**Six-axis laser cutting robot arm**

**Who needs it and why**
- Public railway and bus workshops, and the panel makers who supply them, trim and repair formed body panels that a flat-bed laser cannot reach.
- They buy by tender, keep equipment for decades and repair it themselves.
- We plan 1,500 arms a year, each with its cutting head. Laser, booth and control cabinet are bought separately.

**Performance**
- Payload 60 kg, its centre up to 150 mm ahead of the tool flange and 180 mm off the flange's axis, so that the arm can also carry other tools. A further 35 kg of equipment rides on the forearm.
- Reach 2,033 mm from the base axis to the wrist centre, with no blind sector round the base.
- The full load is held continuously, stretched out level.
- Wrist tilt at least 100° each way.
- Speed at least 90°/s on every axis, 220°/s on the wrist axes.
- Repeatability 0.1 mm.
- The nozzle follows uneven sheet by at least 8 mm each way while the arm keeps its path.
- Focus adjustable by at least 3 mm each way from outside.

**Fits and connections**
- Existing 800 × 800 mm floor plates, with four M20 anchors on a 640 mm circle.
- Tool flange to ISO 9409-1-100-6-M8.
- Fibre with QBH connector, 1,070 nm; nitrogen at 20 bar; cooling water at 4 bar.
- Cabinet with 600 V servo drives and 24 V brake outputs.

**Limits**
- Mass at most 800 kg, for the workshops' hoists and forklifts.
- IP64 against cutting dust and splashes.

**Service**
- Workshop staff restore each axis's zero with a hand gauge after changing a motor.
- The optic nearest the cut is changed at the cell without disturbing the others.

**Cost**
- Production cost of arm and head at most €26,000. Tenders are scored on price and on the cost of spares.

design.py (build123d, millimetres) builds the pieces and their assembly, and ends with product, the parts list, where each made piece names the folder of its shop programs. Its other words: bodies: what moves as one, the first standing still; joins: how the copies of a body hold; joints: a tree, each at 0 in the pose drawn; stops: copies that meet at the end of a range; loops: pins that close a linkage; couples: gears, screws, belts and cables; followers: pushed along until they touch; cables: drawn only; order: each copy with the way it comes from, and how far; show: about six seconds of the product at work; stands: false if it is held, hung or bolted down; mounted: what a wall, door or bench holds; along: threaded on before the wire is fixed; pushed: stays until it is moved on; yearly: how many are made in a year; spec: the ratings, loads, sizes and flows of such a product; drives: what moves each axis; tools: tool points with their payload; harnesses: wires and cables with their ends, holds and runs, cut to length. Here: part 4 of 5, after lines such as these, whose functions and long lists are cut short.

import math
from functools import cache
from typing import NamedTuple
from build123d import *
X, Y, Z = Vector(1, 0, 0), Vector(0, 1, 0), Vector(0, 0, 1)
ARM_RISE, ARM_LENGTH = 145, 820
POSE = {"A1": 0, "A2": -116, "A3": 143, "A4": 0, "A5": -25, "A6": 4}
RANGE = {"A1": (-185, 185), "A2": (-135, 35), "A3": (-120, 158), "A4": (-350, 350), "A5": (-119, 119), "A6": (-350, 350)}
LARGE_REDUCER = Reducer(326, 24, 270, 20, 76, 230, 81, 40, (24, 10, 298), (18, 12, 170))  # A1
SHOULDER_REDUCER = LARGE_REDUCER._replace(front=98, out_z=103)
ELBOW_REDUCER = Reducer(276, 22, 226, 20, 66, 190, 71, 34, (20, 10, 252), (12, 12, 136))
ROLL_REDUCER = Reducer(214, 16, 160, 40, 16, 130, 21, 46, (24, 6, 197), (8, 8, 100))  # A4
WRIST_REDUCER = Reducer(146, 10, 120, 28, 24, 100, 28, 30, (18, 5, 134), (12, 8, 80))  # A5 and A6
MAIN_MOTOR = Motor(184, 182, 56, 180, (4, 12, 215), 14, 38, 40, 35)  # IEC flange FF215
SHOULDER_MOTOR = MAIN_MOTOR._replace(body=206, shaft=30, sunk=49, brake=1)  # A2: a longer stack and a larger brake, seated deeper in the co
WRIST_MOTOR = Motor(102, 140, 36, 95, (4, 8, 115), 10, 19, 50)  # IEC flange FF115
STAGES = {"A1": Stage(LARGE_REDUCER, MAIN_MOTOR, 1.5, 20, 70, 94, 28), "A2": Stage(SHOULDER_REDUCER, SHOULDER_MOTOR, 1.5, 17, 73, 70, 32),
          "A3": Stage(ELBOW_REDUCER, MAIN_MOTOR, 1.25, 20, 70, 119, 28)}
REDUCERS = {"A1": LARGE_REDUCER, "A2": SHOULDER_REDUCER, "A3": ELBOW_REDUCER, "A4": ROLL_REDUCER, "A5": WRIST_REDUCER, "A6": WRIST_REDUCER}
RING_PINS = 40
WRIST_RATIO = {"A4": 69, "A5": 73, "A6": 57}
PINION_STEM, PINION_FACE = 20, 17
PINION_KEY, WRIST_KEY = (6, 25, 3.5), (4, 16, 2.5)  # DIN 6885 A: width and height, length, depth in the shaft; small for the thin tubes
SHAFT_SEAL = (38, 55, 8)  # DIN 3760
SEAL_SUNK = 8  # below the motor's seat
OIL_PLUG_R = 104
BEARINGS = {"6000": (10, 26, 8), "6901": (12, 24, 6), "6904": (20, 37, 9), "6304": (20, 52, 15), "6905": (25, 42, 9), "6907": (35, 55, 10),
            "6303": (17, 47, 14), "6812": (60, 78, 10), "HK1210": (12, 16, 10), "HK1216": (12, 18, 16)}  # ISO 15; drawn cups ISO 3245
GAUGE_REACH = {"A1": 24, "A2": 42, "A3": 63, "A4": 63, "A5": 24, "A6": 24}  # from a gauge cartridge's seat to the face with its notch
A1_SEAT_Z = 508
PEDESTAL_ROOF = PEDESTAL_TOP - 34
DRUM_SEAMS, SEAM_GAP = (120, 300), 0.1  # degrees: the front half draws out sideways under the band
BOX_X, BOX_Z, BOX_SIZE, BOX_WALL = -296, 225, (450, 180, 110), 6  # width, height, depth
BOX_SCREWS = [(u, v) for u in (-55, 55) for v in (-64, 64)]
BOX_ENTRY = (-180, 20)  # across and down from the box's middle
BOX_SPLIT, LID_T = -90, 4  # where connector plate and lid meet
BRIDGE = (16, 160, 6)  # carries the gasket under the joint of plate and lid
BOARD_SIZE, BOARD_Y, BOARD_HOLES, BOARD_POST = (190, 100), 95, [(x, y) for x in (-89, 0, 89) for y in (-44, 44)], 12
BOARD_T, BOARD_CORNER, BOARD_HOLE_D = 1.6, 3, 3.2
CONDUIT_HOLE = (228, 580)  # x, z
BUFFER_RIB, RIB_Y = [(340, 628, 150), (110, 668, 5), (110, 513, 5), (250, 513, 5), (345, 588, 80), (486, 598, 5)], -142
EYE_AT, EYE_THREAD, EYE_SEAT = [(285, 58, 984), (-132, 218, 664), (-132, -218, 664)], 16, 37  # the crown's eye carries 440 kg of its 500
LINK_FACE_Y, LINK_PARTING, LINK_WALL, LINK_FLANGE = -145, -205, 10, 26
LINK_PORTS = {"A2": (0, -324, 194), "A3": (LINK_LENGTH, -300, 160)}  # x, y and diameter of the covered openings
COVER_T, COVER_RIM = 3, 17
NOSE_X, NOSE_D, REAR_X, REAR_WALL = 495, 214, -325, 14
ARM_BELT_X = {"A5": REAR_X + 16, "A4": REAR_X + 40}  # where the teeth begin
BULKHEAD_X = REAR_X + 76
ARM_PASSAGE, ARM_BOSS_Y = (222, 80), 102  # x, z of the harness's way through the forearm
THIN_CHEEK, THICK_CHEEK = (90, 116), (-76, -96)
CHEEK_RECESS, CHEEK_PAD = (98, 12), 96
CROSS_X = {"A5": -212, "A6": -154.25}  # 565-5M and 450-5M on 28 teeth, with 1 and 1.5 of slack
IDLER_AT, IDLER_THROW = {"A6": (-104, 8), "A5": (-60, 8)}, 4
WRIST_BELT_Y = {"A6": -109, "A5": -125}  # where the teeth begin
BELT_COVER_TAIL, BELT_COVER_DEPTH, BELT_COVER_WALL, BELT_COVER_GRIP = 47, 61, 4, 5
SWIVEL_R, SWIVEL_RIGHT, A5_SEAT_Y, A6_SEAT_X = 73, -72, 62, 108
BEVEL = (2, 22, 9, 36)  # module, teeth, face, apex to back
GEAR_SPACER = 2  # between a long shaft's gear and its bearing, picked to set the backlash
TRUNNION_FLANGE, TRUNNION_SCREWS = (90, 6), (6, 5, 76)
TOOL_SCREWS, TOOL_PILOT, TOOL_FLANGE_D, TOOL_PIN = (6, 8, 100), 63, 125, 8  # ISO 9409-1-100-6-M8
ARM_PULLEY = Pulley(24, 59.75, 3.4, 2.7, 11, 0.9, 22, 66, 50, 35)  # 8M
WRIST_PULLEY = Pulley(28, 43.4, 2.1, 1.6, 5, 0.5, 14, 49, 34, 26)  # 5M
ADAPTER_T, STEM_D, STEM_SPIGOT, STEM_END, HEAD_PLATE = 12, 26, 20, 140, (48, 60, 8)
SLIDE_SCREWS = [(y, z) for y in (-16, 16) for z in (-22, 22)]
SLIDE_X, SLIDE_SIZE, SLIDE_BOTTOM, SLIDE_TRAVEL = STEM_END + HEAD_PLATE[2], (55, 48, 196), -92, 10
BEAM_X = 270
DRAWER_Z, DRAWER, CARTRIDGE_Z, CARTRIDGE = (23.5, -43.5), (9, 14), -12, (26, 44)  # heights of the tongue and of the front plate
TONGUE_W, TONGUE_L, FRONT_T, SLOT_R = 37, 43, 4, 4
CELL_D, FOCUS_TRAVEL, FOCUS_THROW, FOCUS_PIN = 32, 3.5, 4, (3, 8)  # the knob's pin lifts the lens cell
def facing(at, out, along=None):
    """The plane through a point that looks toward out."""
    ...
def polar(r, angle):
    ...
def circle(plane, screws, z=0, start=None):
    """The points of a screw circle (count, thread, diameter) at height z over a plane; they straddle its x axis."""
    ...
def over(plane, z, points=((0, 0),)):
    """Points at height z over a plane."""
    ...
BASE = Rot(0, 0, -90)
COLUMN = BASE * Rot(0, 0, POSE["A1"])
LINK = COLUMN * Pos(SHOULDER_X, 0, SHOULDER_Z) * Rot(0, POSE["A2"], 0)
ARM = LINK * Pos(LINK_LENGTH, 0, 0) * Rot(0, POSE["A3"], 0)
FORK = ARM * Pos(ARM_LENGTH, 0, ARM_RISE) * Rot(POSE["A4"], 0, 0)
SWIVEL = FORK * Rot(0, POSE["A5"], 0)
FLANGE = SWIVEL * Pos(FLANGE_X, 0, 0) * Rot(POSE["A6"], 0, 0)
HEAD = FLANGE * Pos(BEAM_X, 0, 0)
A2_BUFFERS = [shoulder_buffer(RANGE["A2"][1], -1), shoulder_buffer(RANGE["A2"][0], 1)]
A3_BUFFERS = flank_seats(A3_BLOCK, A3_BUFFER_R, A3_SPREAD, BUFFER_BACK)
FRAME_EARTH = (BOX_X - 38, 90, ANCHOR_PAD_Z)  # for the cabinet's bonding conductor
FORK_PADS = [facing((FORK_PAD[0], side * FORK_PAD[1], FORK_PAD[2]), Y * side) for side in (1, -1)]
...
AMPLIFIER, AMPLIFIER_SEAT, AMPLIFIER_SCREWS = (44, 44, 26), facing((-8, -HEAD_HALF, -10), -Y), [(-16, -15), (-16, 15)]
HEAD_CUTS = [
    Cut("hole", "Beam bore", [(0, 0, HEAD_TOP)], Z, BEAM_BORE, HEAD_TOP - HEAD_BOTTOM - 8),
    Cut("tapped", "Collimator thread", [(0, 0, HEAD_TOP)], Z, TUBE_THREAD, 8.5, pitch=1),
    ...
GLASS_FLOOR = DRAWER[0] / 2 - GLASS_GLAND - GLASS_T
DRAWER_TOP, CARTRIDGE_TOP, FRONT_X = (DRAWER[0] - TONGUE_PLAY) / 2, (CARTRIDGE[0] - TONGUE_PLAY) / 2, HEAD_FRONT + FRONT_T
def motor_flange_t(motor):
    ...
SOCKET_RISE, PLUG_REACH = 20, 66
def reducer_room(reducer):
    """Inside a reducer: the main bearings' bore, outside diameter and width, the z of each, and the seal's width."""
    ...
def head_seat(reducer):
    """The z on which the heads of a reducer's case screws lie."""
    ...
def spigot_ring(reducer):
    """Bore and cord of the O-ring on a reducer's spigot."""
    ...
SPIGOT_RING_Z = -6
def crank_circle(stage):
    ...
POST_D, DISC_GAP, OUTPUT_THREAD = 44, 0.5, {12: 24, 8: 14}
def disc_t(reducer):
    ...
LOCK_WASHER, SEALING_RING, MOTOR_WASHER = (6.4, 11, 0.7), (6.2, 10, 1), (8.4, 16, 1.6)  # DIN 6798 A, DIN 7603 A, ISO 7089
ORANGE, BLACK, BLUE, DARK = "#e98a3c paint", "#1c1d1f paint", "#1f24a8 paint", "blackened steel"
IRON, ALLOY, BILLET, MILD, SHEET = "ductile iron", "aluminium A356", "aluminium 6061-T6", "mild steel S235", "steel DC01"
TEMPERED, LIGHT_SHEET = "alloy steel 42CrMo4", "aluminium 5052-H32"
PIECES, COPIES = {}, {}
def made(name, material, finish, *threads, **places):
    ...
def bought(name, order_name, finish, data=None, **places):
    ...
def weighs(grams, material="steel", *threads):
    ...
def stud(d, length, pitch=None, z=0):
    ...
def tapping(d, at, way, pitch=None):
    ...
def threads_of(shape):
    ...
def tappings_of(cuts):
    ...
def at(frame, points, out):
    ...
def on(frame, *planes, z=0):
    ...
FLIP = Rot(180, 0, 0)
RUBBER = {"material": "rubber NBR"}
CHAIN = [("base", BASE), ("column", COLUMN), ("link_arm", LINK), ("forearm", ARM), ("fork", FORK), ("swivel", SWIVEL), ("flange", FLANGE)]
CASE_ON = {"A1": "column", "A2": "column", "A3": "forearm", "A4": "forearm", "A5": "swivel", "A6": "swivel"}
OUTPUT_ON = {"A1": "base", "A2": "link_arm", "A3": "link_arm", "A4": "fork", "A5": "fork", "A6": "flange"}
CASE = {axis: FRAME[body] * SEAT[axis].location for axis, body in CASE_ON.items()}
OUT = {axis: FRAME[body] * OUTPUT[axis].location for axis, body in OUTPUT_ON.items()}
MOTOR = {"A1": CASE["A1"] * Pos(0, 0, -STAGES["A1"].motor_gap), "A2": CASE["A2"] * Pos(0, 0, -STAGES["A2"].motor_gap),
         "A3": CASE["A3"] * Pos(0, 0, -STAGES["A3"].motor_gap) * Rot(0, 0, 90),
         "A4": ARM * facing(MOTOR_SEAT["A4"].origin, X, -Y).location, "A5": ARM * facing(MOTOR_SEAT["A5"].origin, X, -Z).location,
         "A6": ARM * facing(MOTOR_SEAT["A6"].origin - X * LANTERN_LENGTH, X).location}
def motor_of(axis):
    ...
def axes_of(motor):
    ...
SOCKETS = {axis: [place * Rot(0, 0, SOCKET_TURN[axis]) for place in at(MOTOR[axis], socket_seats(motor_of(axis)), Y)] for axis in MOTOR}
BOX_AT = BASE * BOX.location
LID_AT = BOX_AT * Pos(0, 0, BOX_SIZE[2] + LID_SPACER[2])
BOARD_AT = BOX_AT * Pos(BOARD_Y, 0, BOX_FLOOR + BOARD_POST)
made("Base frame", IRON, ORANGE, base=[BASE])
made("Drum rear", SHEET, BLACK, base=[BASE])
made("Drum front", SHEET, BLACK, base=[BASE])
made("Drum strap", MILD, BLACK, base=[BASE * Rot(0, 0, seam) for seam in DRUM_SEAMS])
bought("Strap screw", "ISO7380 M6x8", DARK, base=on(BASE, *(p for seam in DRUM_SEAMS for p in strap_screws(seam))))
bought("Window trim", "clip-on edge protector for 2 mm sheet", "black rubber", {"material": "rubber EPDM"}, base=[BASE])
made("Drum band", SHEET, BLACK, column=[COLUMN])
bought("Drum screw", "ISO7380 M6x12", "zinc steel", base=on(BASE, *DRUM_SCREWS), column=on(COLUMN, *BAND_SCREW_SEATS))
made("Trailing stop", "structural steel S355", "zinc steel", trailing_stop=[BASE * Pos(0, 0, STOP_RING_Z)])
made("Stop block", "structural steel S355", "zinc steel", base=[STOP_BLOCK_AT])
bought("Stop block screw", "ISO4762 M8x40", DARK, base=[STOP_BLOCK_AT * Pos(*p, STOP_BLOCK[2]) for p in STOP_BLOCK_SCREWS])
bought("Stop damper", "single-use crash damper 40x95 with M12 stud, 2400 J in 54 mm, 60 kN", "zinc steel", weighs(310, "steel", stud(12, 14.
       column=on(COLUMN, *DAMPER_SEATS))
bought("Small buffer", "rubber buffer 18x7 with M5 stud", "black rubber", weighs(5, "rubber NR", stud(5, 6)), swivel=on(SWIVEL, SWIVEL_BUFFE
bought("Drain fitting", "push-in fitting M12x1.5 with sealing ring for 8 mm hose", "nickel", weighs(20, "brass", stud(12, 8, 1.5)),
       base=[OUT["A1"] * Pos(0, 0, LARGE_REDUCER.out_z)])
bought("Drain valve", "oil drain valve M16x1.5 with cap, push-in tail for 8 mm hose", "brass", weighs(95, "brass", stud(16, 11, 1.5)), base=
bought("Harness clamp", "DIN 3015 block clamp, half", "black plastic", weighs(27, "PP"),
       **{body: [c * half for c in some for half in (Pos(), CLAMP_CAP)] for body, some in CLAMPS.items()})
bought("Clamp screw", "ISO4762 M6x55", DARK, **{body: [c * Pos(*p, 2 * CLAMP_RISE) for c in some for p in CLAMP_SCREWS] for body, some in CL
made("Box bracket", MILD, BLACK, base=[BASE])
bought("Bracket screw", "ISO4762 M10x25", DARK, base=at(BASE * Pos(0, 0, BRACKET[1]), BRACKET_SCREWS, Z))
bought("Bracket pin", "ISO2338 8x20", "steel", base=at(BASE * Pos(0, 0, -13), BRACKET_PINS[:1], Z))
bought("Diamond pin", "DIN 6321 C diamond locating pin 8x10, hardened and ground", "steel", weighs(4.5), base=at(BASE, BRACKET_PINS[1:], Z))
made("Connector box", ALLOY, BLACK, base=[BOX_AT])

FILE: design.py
bought("Sealing ring", "DIN 7603 A sealing ring 6x10", "aluminium", weighs(0.15, "aluminium"),
       base=[BOX_AT * Pos(*p, BOX_FLOOR) for p in BOX_SCREWS])
bought("Box screw", "ISO4762 M6x20", DARK, base=[BOX_AT * Pos(*p, BOX_FLOOR + SEALING_RING[2]) for p in BOX_SCREWS])
EARTH_POINTS = dict(base=[*(BOX_AT * Pos(*p, BOX_FLOOR) for p in EARTH_AT), BASE * Pos(*FRAME_EARTH)], column=at(COLUMN, COLUMN_EARTH, Z),
                    link_arm=at(LINK, LINK_EARTH, -Y), forearm=on(ARM, ARM_EARTH))
bought("Earth lock washer", "DIN 6798 A serrated lock washer M6", "zinc steel", weighs(0.35), **EARTH_POINTS)
bought("Earth stud", "ISO4762 M6x10", "zinc steel", **{body: [p * Pos(0, 0, LOCK_WASHER[2]) for p in some] for body, some in EARTH_POINTS.items()})
SCREEN_CLAMP_AT = BOX_AT * Pos(*BOX_ENTRY, BOX_FLOOR)
bought("Screen clamp", "split EMC screen clamp for 12 cables", "nickel", weighs(95, "aluminium"), base=[SCREEN_CLAMP_AT])
bought("Screen clamp screw", "ISO4762 M4x20", "zinc steel", base=[SCREEN_CLAMP_AT * Pos(*p, SCREEN_CLAMP[2]) for p in SCREEN_CLAMP_SCREWS])
bought("Board post", "hexagon spacer M3x12, male and female", "brass", weighs(2, "brass", stud(3, 5), tapping(3, (0, 0, BOARD_POST), Z * -7)),
       base=[BOX_AT * Pos(*p, BOX_FLOOR) for p in BOARD_POSTS])
made("Converter board", "FR4", "green", base=[BOARD_AT])
bought("Board screw", "ISO4762 M3x6", "zinc steel", base=[BOARD_AT * Pos(*p, BOARD_T) for p in BOARD_HOLES])
made("Gasket bridge", LIGHT_SHEET, "aluminium", base=[BOX_AT * Pos(BOX_SPLIT, 0, BOX_SIZE[2] - BRIDGE[2])])
made("Box gasket", "foam", "black rubber", base=[BOX_AT * Pos(0, 0, BOX_SIZE[2])])
bought("Lid spacer", "spacer ring 5.3 x 8 x 2", "zinc steel", weighs(0.4), base=[BOX_AT * Pos(*p, BOX_SIZE[2]) for p in LID_SCREWS])
made("Connector plate", LIGHT_SHEET, BLACK, base=[LID_AT])
made("Box lid", LIGHT_SHEET, BLACK, base=[LID_AT])
bought("Plate screw", "ISO4762 M5x16", "zinc steel", base=[LID_AT * Pos(*p, LID_T) for p in LID_SCREWS if p[0] < BOX_SPLIT])
bought("Lid screw", "ISO4762 M5x16", "zinc steel", base=[LID_AT * Pos(*p, LID_T) for p in LID_SCREWS if p[0] > BOX_SPLIT])
bought("Motor socket", "heavy-duty bulkhead connector size 24B with flange gasket, 36 pins and PE, 830 V 16 A", "grey paint", weighs(380, "aluminium"),
       base=[LID_AT * Pos(*MOTOR_PORT, LID_T)])
bought("Socket screw", "ISO4762 M4x8", "zinc steel", base=[LID_AT * Pos(*MOTOR_PORT) * Pos(*p, LID_T + 4) for p in MOTOR_PORT_SCREWS])
bought("Data socket", "M23 panel connector with its seal, 12 pins, 160 V 7 A", "nickel", weighs(60, "brass", stud(20, 9, 1.5)),
       base=[LID_AT * Pos(*DATA_PORT, LID_T)])

# ---------------------------------------------------------------- links
STRUT_RISE = STRUT_REACH * math.tan(math.radians(STRUT_LEAN))
POCKET_SIDES = [COLUMN * Pos(pad.origin) * Rot(0, 0, turn) for pad, turn in zip(FORK_PADS, (90, -90))]
COVER_AT = {axis: LINK * link_port(axis).location for axis in LINK_PORTS}
made("Rotating column", IRON, ORANGE, column=[COLUMN])
made("Rating plate", LIGHT_SHEET, "aluminium", column=on(COLUMN, RATING_PLATE, z=0.05))
made("Pocket plate", MILD, BLACK, column=on(COLUMN, *FORK_PADS))
made("Pocket strut", MILD, BLACK, column=[s * Pos(POCKET_PLATE_T + STRUT_REACH / 2, 0, STRUT_RISE / 2) * Rot(0, 90 - STRUT_LEAN, 0) for s in POCKET_SIDES])
made("Fork pocket", MILD, BLACK, column=[s * Pos(POCKET_PLATE_T + STRUT_REACH + POCKET[0] / 2, 0, STRUT_RISE) * Rot(90, 0, 0) for s in POCKET_SIDES])
bought("Pocket screw", "ISO4762 M12x25", "zinc steel", column=[COLUMN * pad.location * Pos(*p, POCKET_PLATE_T) for pad in FORK_PADS for p in FORK_PAD_SCREWS])
bought("Crown eye bolt", "DIN 580 eye bolt M16", "#3a6ea8 paint", weighs(280, "steel", stud(EYE_THREAD, 27)), column=at(COLUMN, EYE_AT[:1], Z))
bought("Eye bolt", "DIN 580 eye bolt M16, zinc plated", "zinc steel", weighs(280, "steel", stud(EYE_THREAD, 27)), column=at(COLUMN, EYE_AT[1:], Z))
bought("Buffer", "polyurethane rubber buffer 42x38, 95 Shore A, 280 J, with M10 stud", "black rubber", weighs(85, "TPU", stud(10, 12)),
       column=on(COLUMN, *A2_BUFFERS), forearm=on(ARM, *A3_BUFFERS))
for name, axis, grams, places in (("Gauge cartridge", "A1", 38, dict(column=on(COLUMN, A1_GAUGE), fork=on(FORK, A5_GAUGE), swivel=on(SWIVEL, A6_GAUGE))),
                                  ("Shoulder gauge cartridge", "A2", 44, dict(column=on(COLUMN, A2_GAUGE))),
                                  ("Long gauge cartridge", "A3", 52, dict(forearm=on(ARM, A3_GAUGE, A4_GAUGE)))):
    bought(name, f"mastering gauge cartridge with cap, reach {GAUGE_REACH[axis]}", DARK, weighs(grams, "steel", stud(10, 12)), **places)
bought("Oil plug", "DIN 908 screw plug M10x1, magnetic", "zinc steel", weighs(8, "steel", stud(10, 8, 1)),
       **{body: [CASE[a] * Pos(0, side * OIL_PLUG_R, -STAGES[a].motor_gap) * FLIP for a in STAGES if CASE_ON[a] == body for side in (1, -1)]
          for body in ("column", "forearm")})
made("Link arm", IRON, ORANGE, link_arm=[LINK])
made("Shoulder cover", MILD, ORANGE, link_arm=[COVER_AT["A2"] * Rot(0, 0, turn) for turn in (0, 180)])
made("Elbow cover", MILD, ORANGE, link_arm=[COVER_AT["A3"] * Rot(0, 0, turn) for turn in (0, 180)])
bought("Cover screw", "ISO7380 M6x12", DARK, link_arm=[c * Pos(p) for a, c in COVER_AT.items() for p in circle(Plane.XY, cover_screws(a), COVER_T)])
made("Forearm housing", ALLOY, ORANGE, forearm=[ARM])
bought("Nose plug", "DIN 908 screw plug M10x1", "zinc steel", weighs(8, "steel", stud(10, 8, 1)), forearm=at(ARM, NOSE_PLUGS, Y))
made("Belt port cover", MILD, BLACK, forearm=on(ARM, BELT_PORT))
bought("Belt port screw", "ISO7380 M5x12", "zinc steel", forearm=at(ARM, over(BELT_PORT, COVER_T, BELT_PORT_SCREWS), Y))
made("Wrist housing", ALLOY, ORANGE, forearm=[CASE["A4"]])
SEAL_COVER_AT = CASE["A4"] * Pos(0, 0, WRIST_BACK_Z)
made("Seal cover", BILLET, "aluminium", forearm=[SEAL_COVER_AT])
bought("Seal cover O-ring", "O-ring {:g} x {:g}".format(*COVER_RING), "black rubber", RUBBER, forearm=[SEAL_COVER_AT * Pos(0, 0, SEAL_COVER_SPIGOT / 2)])
bought("A4 tube seal", "DIN 3760 A lip seal 38x55x8", "black rubber", {"material": "rubber FKM"},
       forearm=[SEAL_COVER_AT * Pos(0, 0, SEAL_COVER_SPIGOT - SHAFT_SEAL[2])])
bought("Seal cover screw", "ISO4762 M5x16", DARK, forearm=at(SEAL_COVER_AT, SEAL_COVER_JIG[0].at, -Z))
bought("Taper plug", "DIN 906 taper plug M10x1", "zinc steel", weighs(4, "steel", stud(10, 8, 1)),
       forearm=on(CASE["A4"], *GREASE_PORTS) + on(ARM * MOTOR_SEAT["A6"].location, LANTERN_PORT))
made("Wrist fork", ALLOY, ORANGE, fork=[FORK])
made("Zero mark plate", LIGHT_SHEET, "aluminium", fork=on(FORK, NOTCH_PLATE, z=0.05))
bought("Wrist buffer", "polyurethane buffer 18x7 with M5 stud", "white plastic", weighs(5, "TPU", stud(5, 6)), fork=on(FORK, FORK_BUFFER))
made("Bevel cover", LIGHT_SHEET, "aluminium", fork=on(FORK, OVAL_SEAT))
bought("Bevel cover screw", "ISO7380 M4x10", "zinc steel", fork=at(FORK, over(OVAL_SEAT, COVER_T, OVAL_SCREWS), Y))
made("Wrist belt cover", ALLOY, ORANGE, fork=[FORK])
bought("Belt cover screw", "ISO4762 M5x16", DARK, fork=at(FORK, over(BELT_FACE, BELT_COVER_GRIP, BELT_COVER_SCREWS), -Y))
made("Swivel housing", ALLOY, ORANGE, swivel=[SWIVEL])
bought("Swivel plug", "ISO7380 M6x8", ORANGE, swivel=on(SWIVEL, *SWIVEL_PLUGS, SWIVEL_INLET))
TOOL_FACE = FLANGE * facing((0, 0, 0), X).location
made("Tool flange", TEMPERED, DARK, flange=[TOOL_FACE])

# ---------------------------------------------------------------- motors and reducers
MOTOR_NAME = {MAIN_MOTOR: "AC servo motor 600 V 4.8 kW 10 A at 3000 rpm, 27 N m at standstill, 80 N m peak, with 24 V brake and resolver",
              SHOULDER_MOTOR: "AC servo motor 600 V 6.3 kW 13 A at 3000 rpm, 36 N m at standstill, 105 N m peak, with 24 V brake of 32 N m and resolver",
              WRIST_MOTOR: "AC servo motor 600 V 1.3 kW 3 A, 4.5 N m, 13 N m peak, 3000 rpm, with 24 V brake and resolver"}
PLUG_THREAD = tapping(23, (16, 0, SOCKET_RISE), X * 12, 1)
MOTOR_GRAMS = {MAIN_MOTOR: (5200, 1300, 8200, 5400, 2200, 250, 190), SHOULDER_MOTOR: (5800, 1300, 10400, 6400, 2800, 250, 190),
               WRIST_MOTOR: (1150, 300, 1750, 1100, 600, 120, 70)}
MOTOR_SIZE = {MAIN_MOTOR: "Main", SHOULDER_MOTOR: "Shoulder", WRIST_MOTOR: "Wrist"}
for motor, size in MOTOR_SIZE.items():
    axes = axes_of(motor)
    fixed = {body: [MOTOR[a] for a in axes if body == ("column" if a in ("A1", "A2") else "forearm")] for body in ("column", "forearm")}
    case, cap, stator, rotor, brake, resolver, bearing = MOTOR_GRAMS[motor]
    pinion_thread = [tapping(6, (0, 0, motor.shaft - motor.sunk), Z * -22)] * (motor.sunk > 0)
    bought(f"{size} motor case", MOTOR_NAME[motor], BLACK, weighs(case, "aluminium"), **fixed)
    bought(f"{size} motor cap", MOTOR_NAME[motor], BLACK, weighs(cap, "aluminium"), **fixed)
    bought(f"{size} motor stator", MOTOR_NAME[motor], "copper", weighs(stator), **fixed)
    bought(f"{size} motor rotor", MOTOR_NAME[motor], "steel", weighs(rotor, "steel", *pinion_thread), **{f"{a}_rotor": [MOTOR[a]] for a in axes})
    bought(f"{size} motor brake", MOTOR_NAME[motor], "zinc steel", weighs(brake), **fixed)
    bought(f"{size} motor resolver", MOTOR_NAME[motor], "brass", weighs(resolver), **fixed)
    bought(f"{size} motor bearing", MOTOR_NAME[motor], "steel", weighs(bearing),
           **{body: [m * Pos(0, 0, z) for m in some for z in (-16, -motor.body)] for body, some in fixed.items()})
    bought(f"{size} motor socket", MOTOR_NAME[motor], BLACK, weighs(70, "zinc", PLUG_THREAD | {"male": True}),
           **{body: [s for a in axes if MOTOR[a] in some for s in SOCKETS[a]] for body, some in fixed.items()})
bought("Motor plug", "M23 cable plug", "nickel", weighs(95, "brass", PLUG_THREAD), column=SOCKETS["A1"] + SOCKETS["A2"],
       forearm=[s for axis in ("A3", "A4", "A5", "A6") for s in SOCKETS[axis]])

RATIO = {axis: 1 + RING_PINS * stage.wheel / stage.pinion for axis, stage in STAGES.items()} | WRIST_RATIO
REDUCER_TORQUE = {LARGE_REDUCER: 3136, SHOULDER_REDUCER: 4900, ELBOW_REDUCER: 1568, ROLL_REDUCER: 420, WRIST_REDUCER: 268}  # N m, rated
REDUCER_GRAMS = {LARGE_REDUCER: (7600, 18500, 1900, 4400, 1350), SHOULDER_REDUCER: (9400, 19100, 1900, 6800, 1700),
                 ELBOW_REDUCER: (5100, 12000, 1500, 1800, 900), ROLL_REDUCER: (3300, 4300, 220, 0, 380),
                 WRIST_REDUCER: (1150, 2600, 170, 0, 200)}  # case, output, bearing, disc, crank or input


def crank_place(axis, k):
    """A crank in its reducer, turned so that its gear meshes with the pinion."""
    stage, angle = STAGES[axis], 120 * k
    pinion_turn = (CASE[axis].inverse() * MOTOR[axis]).orientation.Z - (CASE[axis].inverse() * OUT[axis]).orientation.Z
    tooth = (angle - pinion_turn) * stage.pinion / 360
    return OUT[axis] * Pos(*polar(crank_circle(stage)[2] / 2, angle)) * Rot(0, 0, angle + 180 - (0.5 - tooth) * 360 / stage.wheel)


for axis, reducer in REDUCERS.items():
    unit = f"{axis} cycloidal reducer, {REDUCER_TORQUE[reducer]} N m, ratio {RATIO[axis]:.0f}, with main bearings and seal"
    case, output, bearing, disc, crank = REDUCER_GRAMS[reducer]
    _, _, width, bearings_z, seal = reducer_room(reducer)
    bought(f"{axis} reducer case", unit, ORANGE, weighs(case), **{CASE_ON[axis]: [CASE[axis]]})
    threads = [tapping(reducer.out_screws[1], p, Z * -OUTPUT_THREAD[reducer.out_screws[1]]) for p in circle(Plane.XY, reducer.out_screws, reducer.out_z)]
    threads += [tapping(12, (0, 0, reducer.out_z), Z * -10, 1.5)] * (axis == "A1")
    bought(f"{axis} reducer output", unit, "steel", weighs(output, "steel", *threads * (axis != "A4")), **{OUTPUT_ON[axis]: [OUT[axis]]})
    bought(f"{axis} main bearing", unit, "chrome", weighs(bearing), **{CASE_ON[axis]: [CASE[axis] * Pos(0, 0, z) for z in bearings_z]})
    bought(f"{axis} output seal", unit, "black rubber", {"material": "rubber FKM"}, **{CASE_ON[axis]: [CASE[axis] * Pos(0, 0, reducer.front) * FLIP]})
    bought(f"{axis} O-ring", "O-ring {:g} x {:g}".format(*spigot_ring(reducer)), "black rubber", RUBBER, **{CASE_ON[axis]: [CASE[axis] * Pos(0, 0, SPIGOT_RING_Z)]})
    if axis in STAGES:
        bought(f"{axis} cycloid disc", unit, DARK, weighs(disc),
               **{OUTPUT_ON[axis]: [OUT[axis] * Pos(0, 0, bearings_z[0] + width + k * (disc_t(reducer) + DISC_GAP)) for k in range(2)]})
        bought(f"{axis} crank", unit, "steel", weighs(crank), **{f"{axis}_crank_{k + 1}": [crank_place(axis, k)] for k in range(3)})

PINION_AT = {axis: MOTOR[axis] * Pos(0, 0, stage.motor.shaft - stage.motor.sunk) for axis, stage in STAGES.items()}
for axis, place in PINION_AT.items():
    made(f"{axis} pinion", "case-hardening steel 16MnCr5", "steel", **{f"{axis}_rotor": [place]})
bought("Pinion key", "DIN 6885 A key 6x6x25", "steel", weighs(7),
       **{f"{a}_rotor": [p * Pos(PINION_STEM / 2 - PINION_KEY[2], 0, PINION_KEY_Z)] for a, p in PINION_AT.items()})
bought("Pinion screw", "ISO4762 M6x80", DARK, **{f"{a}_rotor": [PINION_AT[a] * Pos(0, 0, pinion_length(a))] for a in ("A1", "A2")})
bought("A3 pinion screw", "ISO4762 M6x110", DARK, A3_rotor=[PINION_AT["A3"] * Pos(0, 0, pinion_length("A3"))])
bought("Shaft seal", "DIN 3760 A lip seal 38x55x8", "black rubber", {"material": "rubber FKM"},
       column=[MOTOR[a] * Pos(0, 0, SEAL_SUNK) for a in ("A1", "A2")], forearm=[MOTOR["A3"] * Pos(0, 0, SEAL_SUNK)])


def case_screws(axis):
    return [CASE[axis] * Pos(p) for p in circle(Plane.XY, REDUCERS[axis].case_screws, head_seat(REDUCERS[axis]))]


def output_screws(axis, grip):
    return [OUT[axis] * Pos(p) for p in circle(Plane.XY, REDUCERS[axis].out_screws, REDUCERS[axis].out_z + grip)]


def motor_screws(*axes, washer=0):
    return [MOTOR[a] * Pos(p) * FLIP for a in axes for p in circle(Plane.XY, motor_of(a).screws, -motor_flange_t(motor_of(a)) - washer)]


CHEEK_GRIP = THIN_CHEEK[1] - THIN_CHEEK[0] - CHEEK_RECESS[1]
bought("A1 case screw", "ISO4762 M10x30", DARK, column=case_screws("A1"))
bought("A2 case screw", "ISO4762 M10x30", ORANGE, column=case_screws("A2"))
bought("A3 case screw", "ISO4762 M10x30", ORANGE, forearm=case_screws("A3"))
bought("A4 case screw", "ISO4762 M6x20", ORANGE, forearm=at(ARM * Pos(head_seat(ROLL_REDUCER), 0, 0), ROLL_SCREWS, X))
bought("Wrist screw", "ISO4762 M6x45", ORANGE, forearm=at(ARM * Pos(head_seat(ROLL_REDUCER), 0, 0), WRIST_SCREWS, X))
bought("A5 case screw", "ISO4762 M5x20", ORANGE, swivel=case_screws("A5"))
bought("A6 case screw", "ISO4762 M5x20", ORANGE, swivel=case_screws("A6"))
bought("A1 output screw", "ISO4762 M12x50", DARK, base=output_screws("A1", A1_SEAT_Z - LARGE_REDUCER.out_z - PEDESTAL_ROOF))
bought("A2 output screw", "ISO4762 M12x45", DARK, link_arm=output_screws("A2", LINK_FLANGE))
bought("A3 output screw", "ISO4762 M12x45", DARK, link_arm=output_screws("A3", LINK_FLANGE))
bought("A4 output screw", "ISO4762 M8x80", DARK, fork=[s * FLIP for s in output_screws("A4", -ROLL_REDUCER.out_z - ROLL_REDUCER.spigot)])
bought("A5 output washer", "ISO7089 M8", ORANGE, fork=output_screws("A5", CHEEK_GRIP))
bought("A5 output screw", "ISO4762 M8x25", ORANGE, fork=output_screws("A5", CHEEK_GRIP + MOTOR_WASHER[2]))
bought("A6 output screw", "ISO4762 M8x25", DARK, flange=output_screws("A6", TOOL_FLANGE_T - 20))
bought("Centring pin", "ISO2338 12x24", "steel", fork=[OUT["A5"] * Pos(0, 0, WRIST_REDUCER.out_z - 10)])
bought("Main motor screw", "ISO4762 M12x30", DARK, column=motor_screws("A1", "A2"))
bought("A3 motor screw", "ISO4762 M12x35", DARK, forearm=motor_screws("A3"))
bought("Motor washer", "ISO7089 M8", "zinc steel", forearm=motor_screws("A4", "A5", "A6"))
bought("Wrist motor screw", "ISO4762 M8x25", DARK, forearm=motor_screws("A4", "A5", washer=MOTOR_WASHER[2]))
bought("Lantern screw", "ISO4762 M8x110", DARK, forearm=motor_screws("A6", washer=MOTOR_WASHER[2]))
made("Motor lantern", ALLOY, ORANGE, forearm=on(ARM, MOTOR_SEAT["A6"]))

# ---------------------------------------------------------------- wrist drive train; z runs along each shaft, away from its gear's apex
HALF_TOOTH = Rot(0, 0, 180 / BEVEL[1])
SHAFT = {"A4_tube": ARM * facing((ARM_LENGTH, 0, ARM_RISE), -X).location,
         "A5_tube": FORK * facing((CROSS_X["A5"], 0, 0), -X).location, "A6_rotor": FORK * facing((CROSS_X["A6"], 0, 0), X).location,
         "A5_cross": FORK * facing((CROSS_X["A5"], 0, 0), -Y).location * HALF_TOOTH,
         "A6_cross": FORK * facing((CROSS_X["A6"], 0, 0), -Y).location * HALF_TOOTH,
         "A5_input": FORK * facing((0, 0, 0), -Y).location, "A6_sleeve": SWIVEL * facing((0, 0, 0), -Y).location * HALF_TOOTH,
         "A6_input": SWIVEL * facing((0, 0, 0), X).location}


def along(body, z, reverse=False):
    return SHAFT[body] * Pos(0, 0, z) * (FLIP if reverse else Pos())

for axis, body, place in (("A4", "A4_tube", CASE["A4"]), ("A5", "A5_input", OUT["A5"]), ("A6", "A6_input", CASE["A6"])):
    bought(f"{axis} reducer input", PIECES[f"{axis} reducer case"]["bought"], "steel", weighs(REDUCER_GRAMS[REDUCERS[axis]][4]), **{body: [place]})
PULLEY_AT = {
    "motor": dict(A4_rotor=MOTOR["A4"] * Pos(0, 0, ARM_BELT_X["A4"] + ARM_PULLEY.width - REAR_X) * FLIP,
                  A5_rotor=MOTOR["A5"] * Pos(0, 0, ARM_BELT_X["A5"] - REAR_X)),
    "A4 tube": dict(A4_tube=along("A4_tube", from_apex("A4", ARM_BELT_X["A4"]), True)),
    "A5 tube": dict(A5_tube=along("A5_tube", from_apex("A5", ARM_BELT_X["A5"] + ARM_PULLEY.width))),
    "wrist": dict(A5_cross=along("A5_cross", WRIST_PULLEY.width - WRIST_BELT_Y["A5"], True), A6_cross=along("A6_cross", -WRIST_BELT_Y["A6"]),
                  A6_sleeve=along("A6_sleeve", WRIST_PULLEY.width - WRIST_BELT_Y["A6"], True)),
    "pivot": dict(A5_input=along("A5_input", -WRIST_BELT_Y["A5"]))}
for name, places in PULLEY_AT.items():
    made(f"{name[0].upper()}{name[1:]} pulley", "steel C45", DARK, **{body: [place] for body, place in places.items()})
bought("Pulley set screw", "ISO4026 M4x5", DARK,
       **{body: on(place, pulley_screw(name, hub.bore / 2 + (0 if hub.screw_angle else hub.key[0] - hub.key[2]) + 5))
          for name, hub in PULLEYS.items() for body, place in PULLEY_AT[name].items()})
bought("Arm belt", "toothed belt HTD 496-8M-20", "black rubber", weighs(55, "rubber CR"),
       forearm=[ARM * facing((ARM_BELT_X[a], 0, ARM_RISE), X, way).location for a, way in (("A4", -Z), ("A5", Y))])
bought("A5 belt", "high-power toothed belt HTD 565-5M-12", "black rubber", weighs(25, "rubber CR"),
       fork=on(FORK, facing((0, WRIST_BELT_Y["A5"], 0), -Y, -X)))
bought("A6 belt", "high-power toothed belt HTD 450-5M-12", "black rubber", weighs(20, "rubber CR"),
       fork=on(FORK, facing((0, WRIST_BELT_Y["A6"], 0), -Y, -X)))
IDLER_POSTS = {axis: FORK * facing(over(BELT_FACE, 0, [point])[0], -Y).location for axis, point in IDLER_AT.items()}
IDLERS = {f"{axis}_idler": post * Pos(0, 0, IDLER_COLLAR[axis]) for axis, post in IDLER_POSTS.items()}
for axis, name, length in (("A6", "Idler", 40), ("A5", "Tall idler", 55)):
    made(f"{name} eccentric", "steel C45", DARK, fork=[IDLER_POSTS[axis]])
    bought(f"{name} screw", f"ISO4762 M6x{length}", DARK, fork=[IDLER_POSTS[axis] * Pos(IDLER_THROW, 0, IDLER_COLLAR[axis] + IDLER_JOURNAL)])
bought("Idler outer ring", "sealed ball bearing 6303-2RS C3", "steel", {"material": "steel"}, **{body: [place] for body, place in IDLERS.items()})
bought("Idler inner ring", "sealed ball bearing 6303-2RS C3", "steel", {"material": "steel"}, fork=list(IDLERS.values()))
bought("Needle bearing", "drawn cup needle bearing HK1210, greased for life", "steel", weighs(5),
       A5_tube=[along("A5_tube", A5_ENDS[0] + A5_SEATS[0][-1][1] - 1, True), along("A5_tube", A5_ENDS[1] - A5_SEATS[1][-1][1] + 1)])
bought("Sealed needle bearing", "drawn cup needle bearing HK1216-2RS", "steel", weighs(12), A5_tube=[along("A5_tube", A5_ENDS[1], True)])
bought("A5 tube seal", "DIN 3760 A lip seal 25x35x7", "black rubber", {"material": "rubber FKM"}, A4_tube=[CASE["A4"] * Pos(0, 0, 14 - TUBE_LIP_SEAL[2])])
bought("A5 gear spacer", "DIN 988 ground support ring 20x28x2", "steel", weighs(4.6), A5_tube=[along("A5_tube", BEVEL[3])])
bought("A6 gear spacer", "ground spacer ring 12x15.5x2", "steel", weighs(1.1), A6_rotor=[along("A6_rotor", BEVEL[3])])
bought("Pilot shim", "shim ring 19x23.5x0.5", "steel", weighs(0.6), fork=[along("A6_rotor", BEVEL[3] + GEAR_SPACER + BEARINGS["6901"][2])])
made("A5 gear shaft", TEMPERED, "steel", A5_tube=[SHAFT["A5_tube"]])
made("A4 drive tube", TEMPERED, "steel", A4_tube=[SHAFT["A4_tube"]])
made("A5 drive tube", TEMPERED, "steel", A5_tube=[SHAFT["A5_tube"]])
made("A6 drive shaft", "hardened shaft steel", "steel", A6_rotor=[SHAFT["A6_rotor"]])
made("Cross shaft", TEMPERED, "steel", A5_cross=[SHAFT["A5_cross"]], A6_cross=[SHAFT["A6_cross"]])
made("Pivot sleeve", TEMPERED, "steel", A6_sleeve=[SHAFT["A6_sleeve"]])
made("Pivot shaft", TEMPERED, "steel", A5_input=[SHAFT["A5_input"]])
made("Trunnion", "steel C45", DARK, fork=[SHAFT["A5_input"]])
bought("Trunnion screw", "ISO4762 M5x16", DARK, fork=at(FORK, circle(BELT_FACE, TRUNNION_SCREWS, start=0), -Y))
made("Bearing retainer", MILD, "zinc steel", fork=on(FORK, BELT_FACE))
bought("Retainer screw", "ISO4762 M4x10", DARK, fork=at(FORK, over(BELT_FACE, COVER_T, RETAINER_SCREWS), -Y))
bought("Coupling", "backlash-free jaw coupling with clamp hubs, bores 12 and 19 with keyways, 21 N m", "aluminium", weighs(140, "aluminium"),
       A6_rotor=[along("A6_rotor", from_apex("A6", REAR_X - COUPLING_Z), True)])
GEAR_BORES = dict(A5_tube=20, A5_cross=20, A6_cross=20, A6_sleeve=20, A6_rotor=12, A6_input=12)
for bore in (20, 12):
    bought(f"Mitre gear {bore}", f"hardened and ground mitre gear, module 2, 22 teeth, bore {bore} with keyway", "steel",
           weighs(95, "steel", tapping(4, (16, 0, BEVEL_SCREW_Z), X * (keyway_reach(bore) - 16))),
           **{body: [SHAFT[body]] for body, d in GEAR_BORES.items() if d == bore})
bought("Gear set screw", "ISO4026 M4x5", DARK, **{b: at(SHAFT[b], [(keyway_reach(d) + 4.7, 0, BEVEL_SCREW_Z)], X) for b, d in GEAR_BORES.items()})
for k, (name, order_name) in enumerate((("Gear key", "DIN 6885 A key 4x4x16"), ("Pulley key", "DIN 6885 A key 4 x 4 x 16"))):
    bought(name, order_name, "steel", weighs(2), **{b: [SHAFT[b] * Pos(diameter_at(*keys[k]) / 2 - WRIST_KEY[2], 0, keys[k][1])] for b, keys in KEYS.items()})
BEARINGS_AT = {  # number, then for each copy the body round it, the shaft in it and its z on that shaft
    "Pilot bearing": ("6901", [("fork", "A6_rotor", PILOT_X - CROSS_X["A6"])]),
    "A4 tube bearing": ("6907", [("forearm", "A4_tube", from_apex("A4", BULKHEAD_X + BEARINGS["6907"][2]))]),
    "A5 front bearing": ("6304", [("fork", "A5_tube", A5_COLLAR_Z - k * BEARINGS["6304"][2]) for k in (1, 2)]),
    "A5 rear bearing": ("6905", [("A4_tube", "A5_tube", from_apex("A5", ARM_BELT_X["A4"] + 9))]),
    "Lower cross bearing": ("6304", [("fork", shaft, BEVEL[3]) for shaft in ("A5_cross", "A6_cross")]),
    "Upper cross bearing": ("6304", [("fork", shaft, -THICK_CHEEK[1] - 15) for shaft in ("A5_cross", "A6_cross")]),
    "Sleeve bearing": ("6904", [("fork", "A6_sleeve", z) for z in (BEVEL[3], -THICK_CHEEK[1] - 9)]),
    "Pivot bearing": ("6000", [("A6_sleeve", "A5_input", PIVOT_BEARING_Z)]),
    "A6 input bearing": ("6904", [("swivel", "A6_input", A6_BEARING_X - 9)]),
    "Trunnion bearing": ("6812", [("swivel", "fork", -SWIVEL_RIGHT - 10)])}
for name, (number, fits) in BEARINGS_AT.items():
    for ring, side in (("outer", 0), ("inner", 1)):
        places = {copy[side]: [SHAFT.get(c[1], SHAFT["A5_input"]) * Pos(0, 0, c[2]) for c in fits if c[side] == copy[side]] for copy in fits}
        bought(f"{name} {ring} ring", f"sealed ball bearing {number}-2RS C3", "steel", {"material": "steel"}, **places)

# ---------------------------------------------------------------- adapter and cutting head
NOZZLE_TUBE_AT = HEAD * Rot(0, 0, GAS_TURN)
ELBOWS = on(NOZZLE_TUBE_AT, GAS_PORT) + on(HEAD, WATER_PORTS[1])
DRAWERS = [HEAD * Pos(0, 0, DRAWER_Z[0]), HEAD * Pos(0, 0, DRAWER_Z[1]) * FLIP]  # the lower one has its ring toward the gas
CARTRIDGE_AT = HEAD * Pos(0, 0, CARTRIDGE_Z)
KNOB_AT = CARTRIDGE_AT * facing((FRONT_X, 0, 0), X).location
HEIGHT_DRIVE = "height actuator: ball screw slide, 20 mm, 300 N, with 48 V 100 W servo motor and brake"
made("Adapter disc", MILD, BLUE, flange=[TOOL_FACE])
made("Adapter stem", MILD, BLUE, flange=[TOOL_FACE])
made("Adapter plate", MILD, BLUE, flange=[TOOL_FACE * Pos(0, 0, STEM_END)])
bought("Tool pin", "ISO2338 8x20", "steel", flange=[TOOL_FACE * Pos(*TOOL_PIN_AT, -8)])
bought("Tool screw", "ISO4762 M8x25", "zinc steel", flange=[TOOL_FACE * Pos(p) for p in circle(Plane.XY, TOOL_SCREWS, ADAPTER_T, 0)])
bought("Height drive", HEIGHT_DRIVE, BLACK, weighs(1700, "aluminium", *(tapping(5, (SLIDE_X, *p), X * 10) for p in SLIDE_SCREWS)), flange=[FLANGE])
bought("Height carriage", HEIGHT_DRIVE, "aluminium", weighs(250, "aluminium", *(tapping(4, (BEAM_X + HEAD_BACK, *p), X * -12) for p in HEAD_SCREWS)),
       head=[FLANGE])
bought("Drive screw", "ISO4762 M5x16", "zinc steel", flange=at(FLANGE, [(STEM_END, *p) for p in SLIDE_SCREWS], -X))
made("Head body", BILLET, "aluminium", *tappings_of(HEAD_CUTS), head=[HEAD])
bought("Head screw", "ISO4762 M4x90", DARK, head=at(HEAD, [(HEAD_FRONT, *p) for p in HEAD_SCREWS], X))
bought("Side screw", "ISO4762 M3x5", "zinc steel", head=at(HEAD, SIDE_SCREWS, Y))
made("Glass drawer", BILLET, "aluminium", head=DRAWERS)
made("Lens cartridge", BILLET, "aluminium", head=[CARTRIDGE_AT])
made("Lens cell", BILLET, "aluminium", lens=[CARTRIDGE_AT])
made("Focus knob", BILLET, "aluminium", knob=[KNOB_AT])
bought("Focus pin", "ISO2338 3x8", "steel", knob=[KNOB_AT * Pos(FOCUS_THROW, 0, KNOB_END + FOCUS_PIN_SUNK - FOCUS_PIN[1])])
bought("Knob seal", "ORING 16x1.5", "black rubber", head=[KNOB_AT * Pos(0, 0, -1)])
bought("Knob keeper", "ISO4026 M3x6", DARK, head=[CARTRIDGE_AT * Pos(FRONT_X + KNOB_GROOVE_Z, 0, CARTRIDGE_TOP - 0.1)])
bought("Drawer screw", "ISO4762 M3x10", "zinc steel", head=at(HEAD * Pos(FRONT_T, 0, 0), FRONT_SCREWS, X))
bought("Cover glass", "fused silica window 28 x 5, coated for 1070 nm", "clear", weighs(7, "glass"),
       head=[place * Pos(0, 0, GLASS_FLOOR) for place in DRAWERS])
bought("Focusing lens", "fused silica lens 28 mm, f 175", "clear", weighs(8, "glass"), lens=[CARTRIDGE_AT * Pos(0, 0, CELL_FLOOR)])
bought("Collimating lens", "fused silica lens 28 mm, f 79", "clear", weighs(8, "glass"), head=[HEAD * Pos(0, 0, COLLIMATOR_Z)])
made("Collimator cell", BILLET, "aluminium", head=[HEAD])
bought("Centring screw", "ISO4026 M3x4", DARK, head=on(HEAD, *CENTRING_SCREWS, z=4 - CENTRING - (COLLIMATOR_D - COLLIMATOR_BORE) / 2))
bought("Spacer screw", "ISO4026 M3x4", DARK, head=on(HEAD, SPACER_SCREW, z=4 - (COLLIMATOR_D - LENS_SPACER.outside[0][0]) / 2))
bought("Glass ring", "spring-energised PTFE face seal 28 mm, 40 bar inside", "white plastic", weighs(0.5, "PTFE") | {"flexible": True},
       head=[place * Pos(0, 0, GLASS_FLOOR + GLASS_T) for place in DRAWERS])
bought("Drawer seal", "O-ring 26 x 1", "black rubber", RUBBER, head=at(HEAD, [(HEAD_FRONT, 0, z) for z in DRAWER_Z], X))
bought("Cartridge seal", "O-ring 37 x 1", "black rubber", RUBBER, head=at(HEAD, [(HEAD_FRONT, 0, CARTRIDGE_Z)], X))
bought("Tube seal", "ORING 33x1.5", "black rubber", head=[HEAD * Pos(0, 0, HEAD_BOTTOM + SEAL_RECESS / 2)])
bought("Cone seal", "ORING 14x1.5", "black rubber", head=[HEAD * Pos(0, 0, CONE_Z + SEAL_RECESS / 2)])
made("Collimator tube", BILLET, "aluminium", *threads_of(COLLIMATOR_TUBE), head=[HEAD])
made("Lens spacer", BILLET, "aluminium", head=[HEAD * Pos(0, 0, COLLIMATOR_CELL_Z[1])])
bought("Spacer ring", "ORING 27x2", "black rubber", head=[HEAD * Pos(0, 0, COLLIMATOR_TOP - GLASS_GLAND / 2)])
bought("Fibre socket", "QBH fibre connector with bayonet", "nickel", weighs(130, "brass", tapping(36, (0, 0, COLLIMATOR_TOP - 6), Z * 6, 1)), head=[HEAD])
bought("Fibre plug", "QBH fibre connector with bayonet", "chrome", weighs(190, "stainless steel"), head=[HEAD])
made("Nozzle tube", BILLET, "aluminium", *threads_of(NOZZLE_TUBE), *tappings_of(NOZZLE_TUBE_CUTS + NOZZLE_TUBE_JIG), head=[NOZZLE_TUBE_AT])
made("Nozzle cone", "stainless steel 303", "stainless steel", *threads_of(NOZZLE_CONE), *tappings_of(NOZZLE_CONE_CUTS), head=[HEAD])
bought("Insulator", "ceramic nozzle holder M8 to M6x0.5", "dark grey plastic",
       weighs(3, "ceramic", stud(8, 6, z=CERAMIC_Z + 6), tapping(6, (0, 0, NOZZLE_Z), Z * 6.5, 0.5)), head=[HEAD])
made("Nozzle", "copper", "copper", *threads_of(NOZZLE), head=[HEAD])
bought("Elbow fitting", "push-in elbow M5 with sealing ring for 6 mm hose, 25 bar", "nickel", weighs(9, "brass", stud(5, 4)), head=ELBOWS)
bought("Straight fitting", "push-in fitting M10x1 with sealing ring for 6 mm hose", "nickel", weighs(12, "brass", stud(10, 6, 1)), head=on(HEAD, WATER_PORTS[0]))
bought("Gap amplifier", "capacitive gap sensor amplifier 24 V", "aluminium", weighs(90, "aluminium"), head=on(HEAD, AMPLIFIER_SEAT))
bought("Amplifier screw", "ISO4762 M3x30", DARK, head=at(HEAD, over(AMPLIFIER_SEAT, AMPLIFIER[2], AMPLIFIER_SCREWS), -Y))

# ---------------------------------------------------------------- what holds the harness
GROMMETS = dict(column=at(COLUMN, [(CONDUIT_HOLE[0], RIB_Y, CONDUIT_HOLE[1])], -Y), link_arm=[c * Pos(0, 0, COVER_T) for c in COVER_AT.values()],
                forearm=[ARM * facing((ARM_PASSAGE[0], side * ARM_BOSS_Y, ARM_PASSAGE[1]), Y * side).location for side in (-1, 1)])
bought("Conduit grommet", "split conduit grommet, 44 mm hole", "black rubber", RUBBER, **GROMMETS)
bought("Cable clip", "DIN 3016 rubber-lined clip, 22 mm", "zinc steel", weighs(18), forearm=on(ARM, ARM_CLIP))

bought("Clip screw", "ISO4762 M6x12", "zinc steel", forearm=[ARM * ARM_CLIP.location * Pos(*CLIP_SCREW, CLIP_T)])
# The box's grommet has a hole for each cable, drawn as one for the bundle
bought("Box grommet", "split cable grommet, 44 mm hole", "black rubber", RUBBER, base=[BOX_AT * Pos(*BOX_ENTRY) * FLIP])


# ================================================================ joints, joins and order of assembly
def copies(*names, body=None):
    """The names of the copies of these pieces, on one body or on all."""
    return [f"{name}-{k + 1}" for name in names for k, (carrier, _) in enumerate(COPIES[name]) if body in (None, carrier)]


def place_of(copy):
    name, _, number = copy.rpartition("-")
    return COPIES[name][int(number) - 1][1]


def way(frame, direction=Z):
    return (frame * Pos(direction)).position - frame.position


def put(names, direction=None, travel=80, **more):
    """A step of the order. Without a direction, the copies come in along their own z."""
    names = [names] if isinstance(names, str) else names
    return {"put": names, "from": direction or way(place_of(names[0])), "travel": travel, **more}


def each(names, direction=Z, travel=60):
    return [put(name, way(place_of(name), direction), travel) for name in names]


def led(name, own_move, *moves):
    """A step along several moves, told from the copy's place outward; the first is in its own frame."""
    return {"put": [name], "path": [way(place_of(name), own_move), *moves]}


def group(name, first, *more):
    return {"group": name, "steps": [{"put": [first] if isinstance(first, str) else first}, *more]}


def rings(name, number=1):
    return [f"{name} outer ring-{number}", f"{name} inner ring-{number}"]


def reducer_unit(axis):
    return copies(*(name for name, piece in PIECES.items() if piece.get("bought") == PIECES[f"{axis} reducer case"]["bought"]))


def motor_unit(axis):
    size, k = MOTOR_SIZE[motor_of(axis)], axes_of(motor_of(axis)).index(axis) + 1
    return ([f"{size} motor {part}-{k}" for part in ("stator", "rotor", "case", "cap", "brake", "resolver")]
            + [f"{size} motor {part}-{n}" for part in ("bearing", "socket") for n in (2 * k - 1, 2 * k)])


def gear_on(body):
    return copies("Mitre gear 20", "Mitre gear 12", body=body)[0]


def pulley_on(body):
    return copies(*(name for name in PIECES if name.endswith("pulley")), body=body)[0]


def fit_reducer(axis):
    return [group(f"{axis} reducer", reducer_unit(axis), put(f"{axis} O-ring-1", -way(CASE[axis]), 120)),
            put(f"@{axis} reducer", way(CASE[axis]), 300), put(copies(f"{axis} case screw"))]


def fit_main_motor(axis):
    k, rotor = int(axis[1]), f"{axis}_rotor"
    return [group(f"{axis} pinion", f"{axis} pinion-1", *each(copies("Pinion key", body=rotor), X)),
            group(f"{axis} motor", motor_unit(axis), put(f"@{axis} pinion", way(MOTOR[axis])), put(copies("Pinion screw", "A3 pinion screw", body=rotor), travel=130)),
            put(f"Shaft seal-{k}", -way(MOTOR[axis]), 400), put(f"@{axis} motor", -way(MOTOR[axis]), 500),
            put(copies("Main motor screw", "A3 motor screw")[4 * k - 4:4 * k], travel=400)]


def fit_gear(body, side=-Z):
    return [*each(copies("Gear key", body=body), X), put(gear_on(body), way(SHAFT[body], side), 100), *each(copies("Gear set screw", body=body))]


def fit_pulley(body, built=None):
    return [*each(copies("Pulley key", body=body), X, 18), put(built or pulley_on(body), way(SHAFT[body]), 150),
            *(led(screw, Z * 18, way(SHAFT[body], Z * 120)) for screw in copies("Pulley set screw", body=body))]


def fit_belt_motor(axis):
    rotor = f"{axis}_rotor"
    return [group(f"{axis} motor", motor_unit(axis), put(pulley_on(rotor), way(MOTOR[axis])), *each(copies("Pulley set screw", body=rotor))),
            put(f"@{axis} motor", -way(MOTOR[axis]), 200)]


def belt(copy):  # an endless belt is looped over its pulleys while it is slack, and then tensioned
    return {"put": [copy], "in_place": "threaded"}


def fit_idler(k, name):
    return [group(f"idler {k}", f"{name} eccentric-1", put(rings("Idler", k))), put(f"@idler {k}", RIGHT), put(f"{name} screw-1")]


def drum_screws(side):
    return each([screw for screw in copies("Drum screw", "Strap screw", body="base") if way(place_of(screw)).dot(side) > 0])


DRUM_FRONT = way(BASE, Vector(polar(1, DRUM_SEAMS[1] + 90)))
REAR, RIGHT, BOX_OUT, BEAM_UP, HEAD_OUT = way(ARM, -X), way(FORK, -Y), way(BOX_AT), way(HEAD), way(HEAD, X)
BASE_STEPS = [
    {"put": ["Base frame-1"]}, put("Stop block-1"), put(copies("Stop block screw")), put("Trailing stop-1"),
    put(copies("Harness clamp", body="base")[::2], Z, 400), put("Drain valve-1"),
    put("Drum rear-1", -DRUM_FRONT, 300), put(copies("Drum strap"), Z, 140), *drum_screws(-DRUM_FRONT),
    {"put": ["Window trim-1"], "in_place": "threaded"},  # cut from the roll and pushed onto the edge
    put(copies("Bracket pin", "Diamond pin")), put("Box bracket-1", Z, 460), put(copies("Bracket screw")), put("Connector box-1"),
    *each(copies("Earth lock washer", "Earth stud", body="base")), put(copies("Sealing ring"), travel=130), put(copies("Box screw", "Board post"), travel=130),
    put("Box grommet-1", travel=30), put("Screen clamp-1", travel=130), put(copies("Screen clamp screw"), travel=130),
    put("Converter board-1", travel=130), put(copies("Board screw"), travel=130), put("Gasket bridge-1"), put("Box gasket-1"),
    put(copies("Lid spacer")), put("Connector plate-1"), put(copies("Plate screw", "Motor socket", "Data socket")), put(copies("Socket screw"))]
COLUMN_STEPS = [
    group("column", "Rotating column-1", *fit_reducer("A1"), put("Drain fitting-1"), *each(copies("Stop damper"), travel=30),
          put("Harness clamp-5"), put("Drum band-1", -Z, 200), *each(copies("Drum screw", body="column"))),
    put("@column", Z, 300), put(copies("A1 output screw")), *fit_reducer("A2"), *each(copies("Oil plug", "Earth lock washer", "Earth stud", body="column")),
    *fit_main_motor("A1"), *fit_main_motor("A2"),
    *each(copies("Buffer", "Gauge cartridge", "Conduit grommet", "Crown eye bolt", "Eye bolt", "Rating plate", body="column")),
    *(step for k in (1, 2) for out in [way(place_of(f"Pocket plate-{k}"))] for step in (
        group(f"fork pocket {k}", f"Pocket plate-{k}", put(f"Pocket strut-{k}", out), put(f"Fork pocket-{k}", out)),
        put(f"@fork pocket {k}", out), put(copies("Pocket screw")[4 * k - 4:4 * k]))),
    put("Link arm-1", way(LINK, -Y), 300), put(copies("A2 output screw"), travel=260), put("Shoulder gauge cartridge-1"),
    *each(copies("Earth lock washer", "Earth stud", body="link_arm"), travel=200)]
SWIVEL_STEPS = group(
    "swivel", "Swivel housing-1", put(rings("Trunnion bearing"), RIGHT), put(rings("A6 input bearing"), way(SWIVEL, X)), *fit_reducer("A6"),
    {"put": [gear_on("A6_input")], "path": [way(SWIVEL, X * -22), way(SWIVEL, Y * 120)]}, *each(copies("Gear set screw", body="A6_input"), travel=100),
    *fit_reducer("A5"), put("Tool flange-1"), put(copies("A6 output screw")), put("Gauge cartridge-3"), put("Small buffer-1"), *each(copies("Swivel plug")))
WRIST_STEPS = group(
    "wrist", "Wrist fork-1", put("Wrist buffer-1"), put("Zero mark plate-1"), put("Pilot shim-1", REAR, 200), put(rings("Pilot bearing"), REAR, 200),
    group("A6 shaft", "A6 drive shaft-1", *fit_gear("A6_rotor", Z), put("A6 gear spacer-1")), put("@A6 shaft", REAR, 200),
    group("A5 gear", "A5 gear shaft-1", *(put(rings("A5 front bearing", k), -REAR) for k in (1, 2)), put("A5 gear spacer-1", -REAR), *fit_gear("A5_tube")),
    group("A5 tube", "A5 drive tube-1", *each(copies("Needle bearing"), travel=200), put("Sealed needle bearing-1", REAR), put("@A5 gear", -REAR)),
    put("@A5 tube", REAR, 1000),
    group("wrist housing", "Wrist housing-1", *fit_reducer("A4"), put("A5 tube seal-1"), *each(copies("Taper plug")[:2])),
    put("@wrist housing", REAR, 1000), put(copies("A4 output screw"), travel=100),
    group("seal cover", "Seal cover-1", put("A4 tube seal-1"), put("Seal cover O-ring-1")),
    group("A4 tube", "A4 drive tube-1", put(rings("A4 tube bearing"), REAR), put("@seal cover", -REAR), *each(copies("Gear key", body="A4_tube"), X)),
    put("@A4 tube", REAR, 900), put(copies("Seal cover screw")),
    *(step for k, body in ((1, "A5_cross"), (2, "A6_cross")) for step in (
        group(f"cross shaft {k}", f"Cross shaft-{k}", put(rings("Lower cross bearing", k), -RIGHT), put(rings("Upper cross bearing", k), RIGHT), *fit_gear(body)),
        put(f"@cross shaft {k}", RIGHT, 120))),
    put("Bearing retainer-1"), put(copies("Retainer screw")),
    SWIVEL_STEPS, put("@swivel", way(FORK, X), 200), put("Centring pin-1"), put(copies("A5 output washer")), put(copies("A5 output screw")),
    group("trunnion", "Trunnion-1", put(rings("Sleeve bearing"), -RIGHT), put(rings("Sleeve bearing", 2), RIGHT), put("Pivot sleeve-1", RIGHT, 120),
          *fit_gear("A6_sleeve")),
    group("pivot shaft", "Pivot shaft-1", *each(copies("Gear key", body="A5_input"), X), put("@trunnion", RIGHT, 160)),
    put("@pivot shaft", RIGHT, 200), put(copies("Trunnion screw")), put("Gauge cartridge-2"),
    *fit_pulley("A6_sleeve"), put(rings("Pivot bearing"), RIGHT), *fit_pulley("A5_cross"), *fit_pulley("A6_cross"), belt("A6 belt-1"), *fit_idler(1, "Idler"),
    *fit_pulley("A5_input"), belt("A5 belt-1"), *fit_idler(2, "Tall idler"),
    put("Wrist belt cover-1", RIGHT), put(copies("Belt cover screw")), put("Bevel cover-1"), put(copies("Bevel cover screw")))
ARM_STEPS = [
    group("forearm", "Forearm housing-1", *fit_reducer("A3"), *each(copies("Oil plug", body="forearm")), *fit_main_motor("A3"),
          *each(copies("Buffer", "Conduit grommet", "Nose plug", "Cable clip", "Clip screw", "Earth lock washer", "Earth stud", body="forearm"))),
    put("@forearm", way(ARM, Y), 300), put(copies("A3 output screw"), travel=260), *each(copies("Long gauge cartridge"), travel=70),
    WRIST_STEPS, put("@wrist", -REAR, 900),
    *({"put": [screw for screw, p in zip(copies("Wrist screw"), WRIST_SCREWS) if (p.Z - ARM_RISE) * side > 0],
       "path": [REAR * -56, way(ARM, Z * side * 120)]} for side in (1, -1)),
    # Each arm belt is hung on one pulley, and the other slides into it teeth first
    group("A4 pulley", pulley_on("A4_tube"), put(rings("A5 rear bearing"), REAR)), *fit_pulley("A4_tube", "@A4 pulley"), belt("Arm belt-1"), *fit_belt_motor("A4"),
    *fit_belt_motor("A5"), belt("Arm belt-2"), *fit_pulley("A5_tube"), put(copies("Motor washer")[:8], travel=220), put(copies("Wrist motor screw"), travel=220),
    *each(copies("Pulley key", body="A6_rotor"), X, 20), put("Coupling-1"), put("Motor lantern-1", travel=220),
    put(motor_unit("A6"), REAR, 200), put(copies("Motor washer")[8:], travel=220), put(copies("Lantern screw"), travel=300), put("Taper plug-3"),
    put("Belt port cover-1"), put(copies("Belt port screw")),
    *(led(plug, X * 16, Z * 300) for plug in copies("Motor plug")[:2]), *each(copies("Motor plug")[2:], X, 16)]
CLAMP_WAYS = [(80, [way(BASE, Vector(polar(*move))) for move in ((60, 10), (320, 25))]), (80, [DRUM_FRONT * 200]), (220, [DRUM_FRONT * 200])]
CLOSING_STEPS = [  # over the laid harness; the clamps are reached through the drum's open front
    *(led(cap, Z * -lift, *out) for cap, (lift, out) in zip(copies("Harness clamp")[1::2], CLAMP_WAYS)),
    *(led(screw, Z * lift, *out) for k, screw in enumerate(copies("Clamp screw")) for lift, out in [CLAMP_WAYS[k // 2]]),
    put("Drum front-1", DRUM_FRONT, 300), *drum_screws(DRUM_FRONT),
    *(led(half, Z * 60, way(place_of(half), Y * 150)) for half in copies("Shoulder cover", "Elbow cover")),
    put(copies("Cover screw")), put(copies("Conduit grommet", body="link_arm"), travel=20), put("Box lid-1"), put(copies("Lid screw"))]
TOOL_STEPS = [
    group("adapter", "Adapter disc-1", put("Adapter stem-1"), put("Adapter plate-1"), put("Tool pin-1")), put("@adapter", HEAD_OUT),
    put(copies("Tool screw")), put(copies("Height drive", "Height carriage"), HEAD_OUT), put(copies("Drive screw"), travel=30),
    group("cutting head", "Head body-1",
          *(step for k in (1, 2) for step in (
              group(f"drawer {k}", f"Glass drawer-{k}", put(f"Cover glass-{k}"), put(f"Glass ring-{k}"), put(f"Drawer seal-{k}", -HEAD_OUT)),
              put(f"@drawer {k}", HEAD_OUT))),
          group("lens cell", "Lens cell-1", put("Focusing lens-1")), group("knob", "Focus knob-1", put("Focus pin-1", -HEAD_OUT)),
          group("cartridge", "Lens cartridge-1", put("@lens cell", BEAM_UP), put("Knob seal-1"), put("@knob", HEAD_OUT), put("Knob keeper-1"),
                put("Cartridge seal-1", -HEAD_OUT)),
          put("@cartridge", HEAD_OUT), put(copies("Drawer screw")),
          put("Collimator tube-1"), group("collimator", "Collimator cell-1", put("Collimating lens-1")), put("@collimator", BEAM_UP),
          *each(copies("Lens spacer", "Spacer ring", "Centring screw", "Spacer screw", "Side screw"), travel=60),
          put(copies("Fibre socket", "Fibre plug")),  # the plug comes with the laser's fibre, and is locked in last
          *each(copies("Tube seal", "Nozzle tube", "Cone seal", "Nozzle cone", "Insulator", "Nozzle"), -Z),
          *each(copies("Elbow fitting", "Straight fitting", "Gap amplifier")),
          put(copies("Amplifier screw"))),
    put("@cutting head", HEAD_OUT), put(copies("Head screw"), travel=110)]


def flattened(order):
    """The order with each group that is built aside for another group standing before it."""
    result = []
    for step in order:
        if "group" in step:
            inner = flattened(step["steps"])
            result += [s for s in inner if "group" in s] + [{"group": step["group"], "steps": [s for s in inner if "group" not in s]}]
        else:
            result.append(step)
    return result


def hinge(name, carrier, moves, frame, direction=Z, **more):
    return {"name": name, "type": "hinge", "on": carrier, "moves": moves, "at": frame.position, "axis": way(frame, direction), **more}


FOCUS_TURN = math.degrees(math.asin(FOCUS_TRAVEL / FOCUS_THROW))
JOINTS = [hinge(axis, CHAIN[k][0], *CHAIN[k + 1], direction, range=[limit - POSE[axis] for limit in RANGE[axis]])
          for k, (axis, direction) in enumerate(zip(RANGE, (Z, Y, Y, X, Y, X)))]
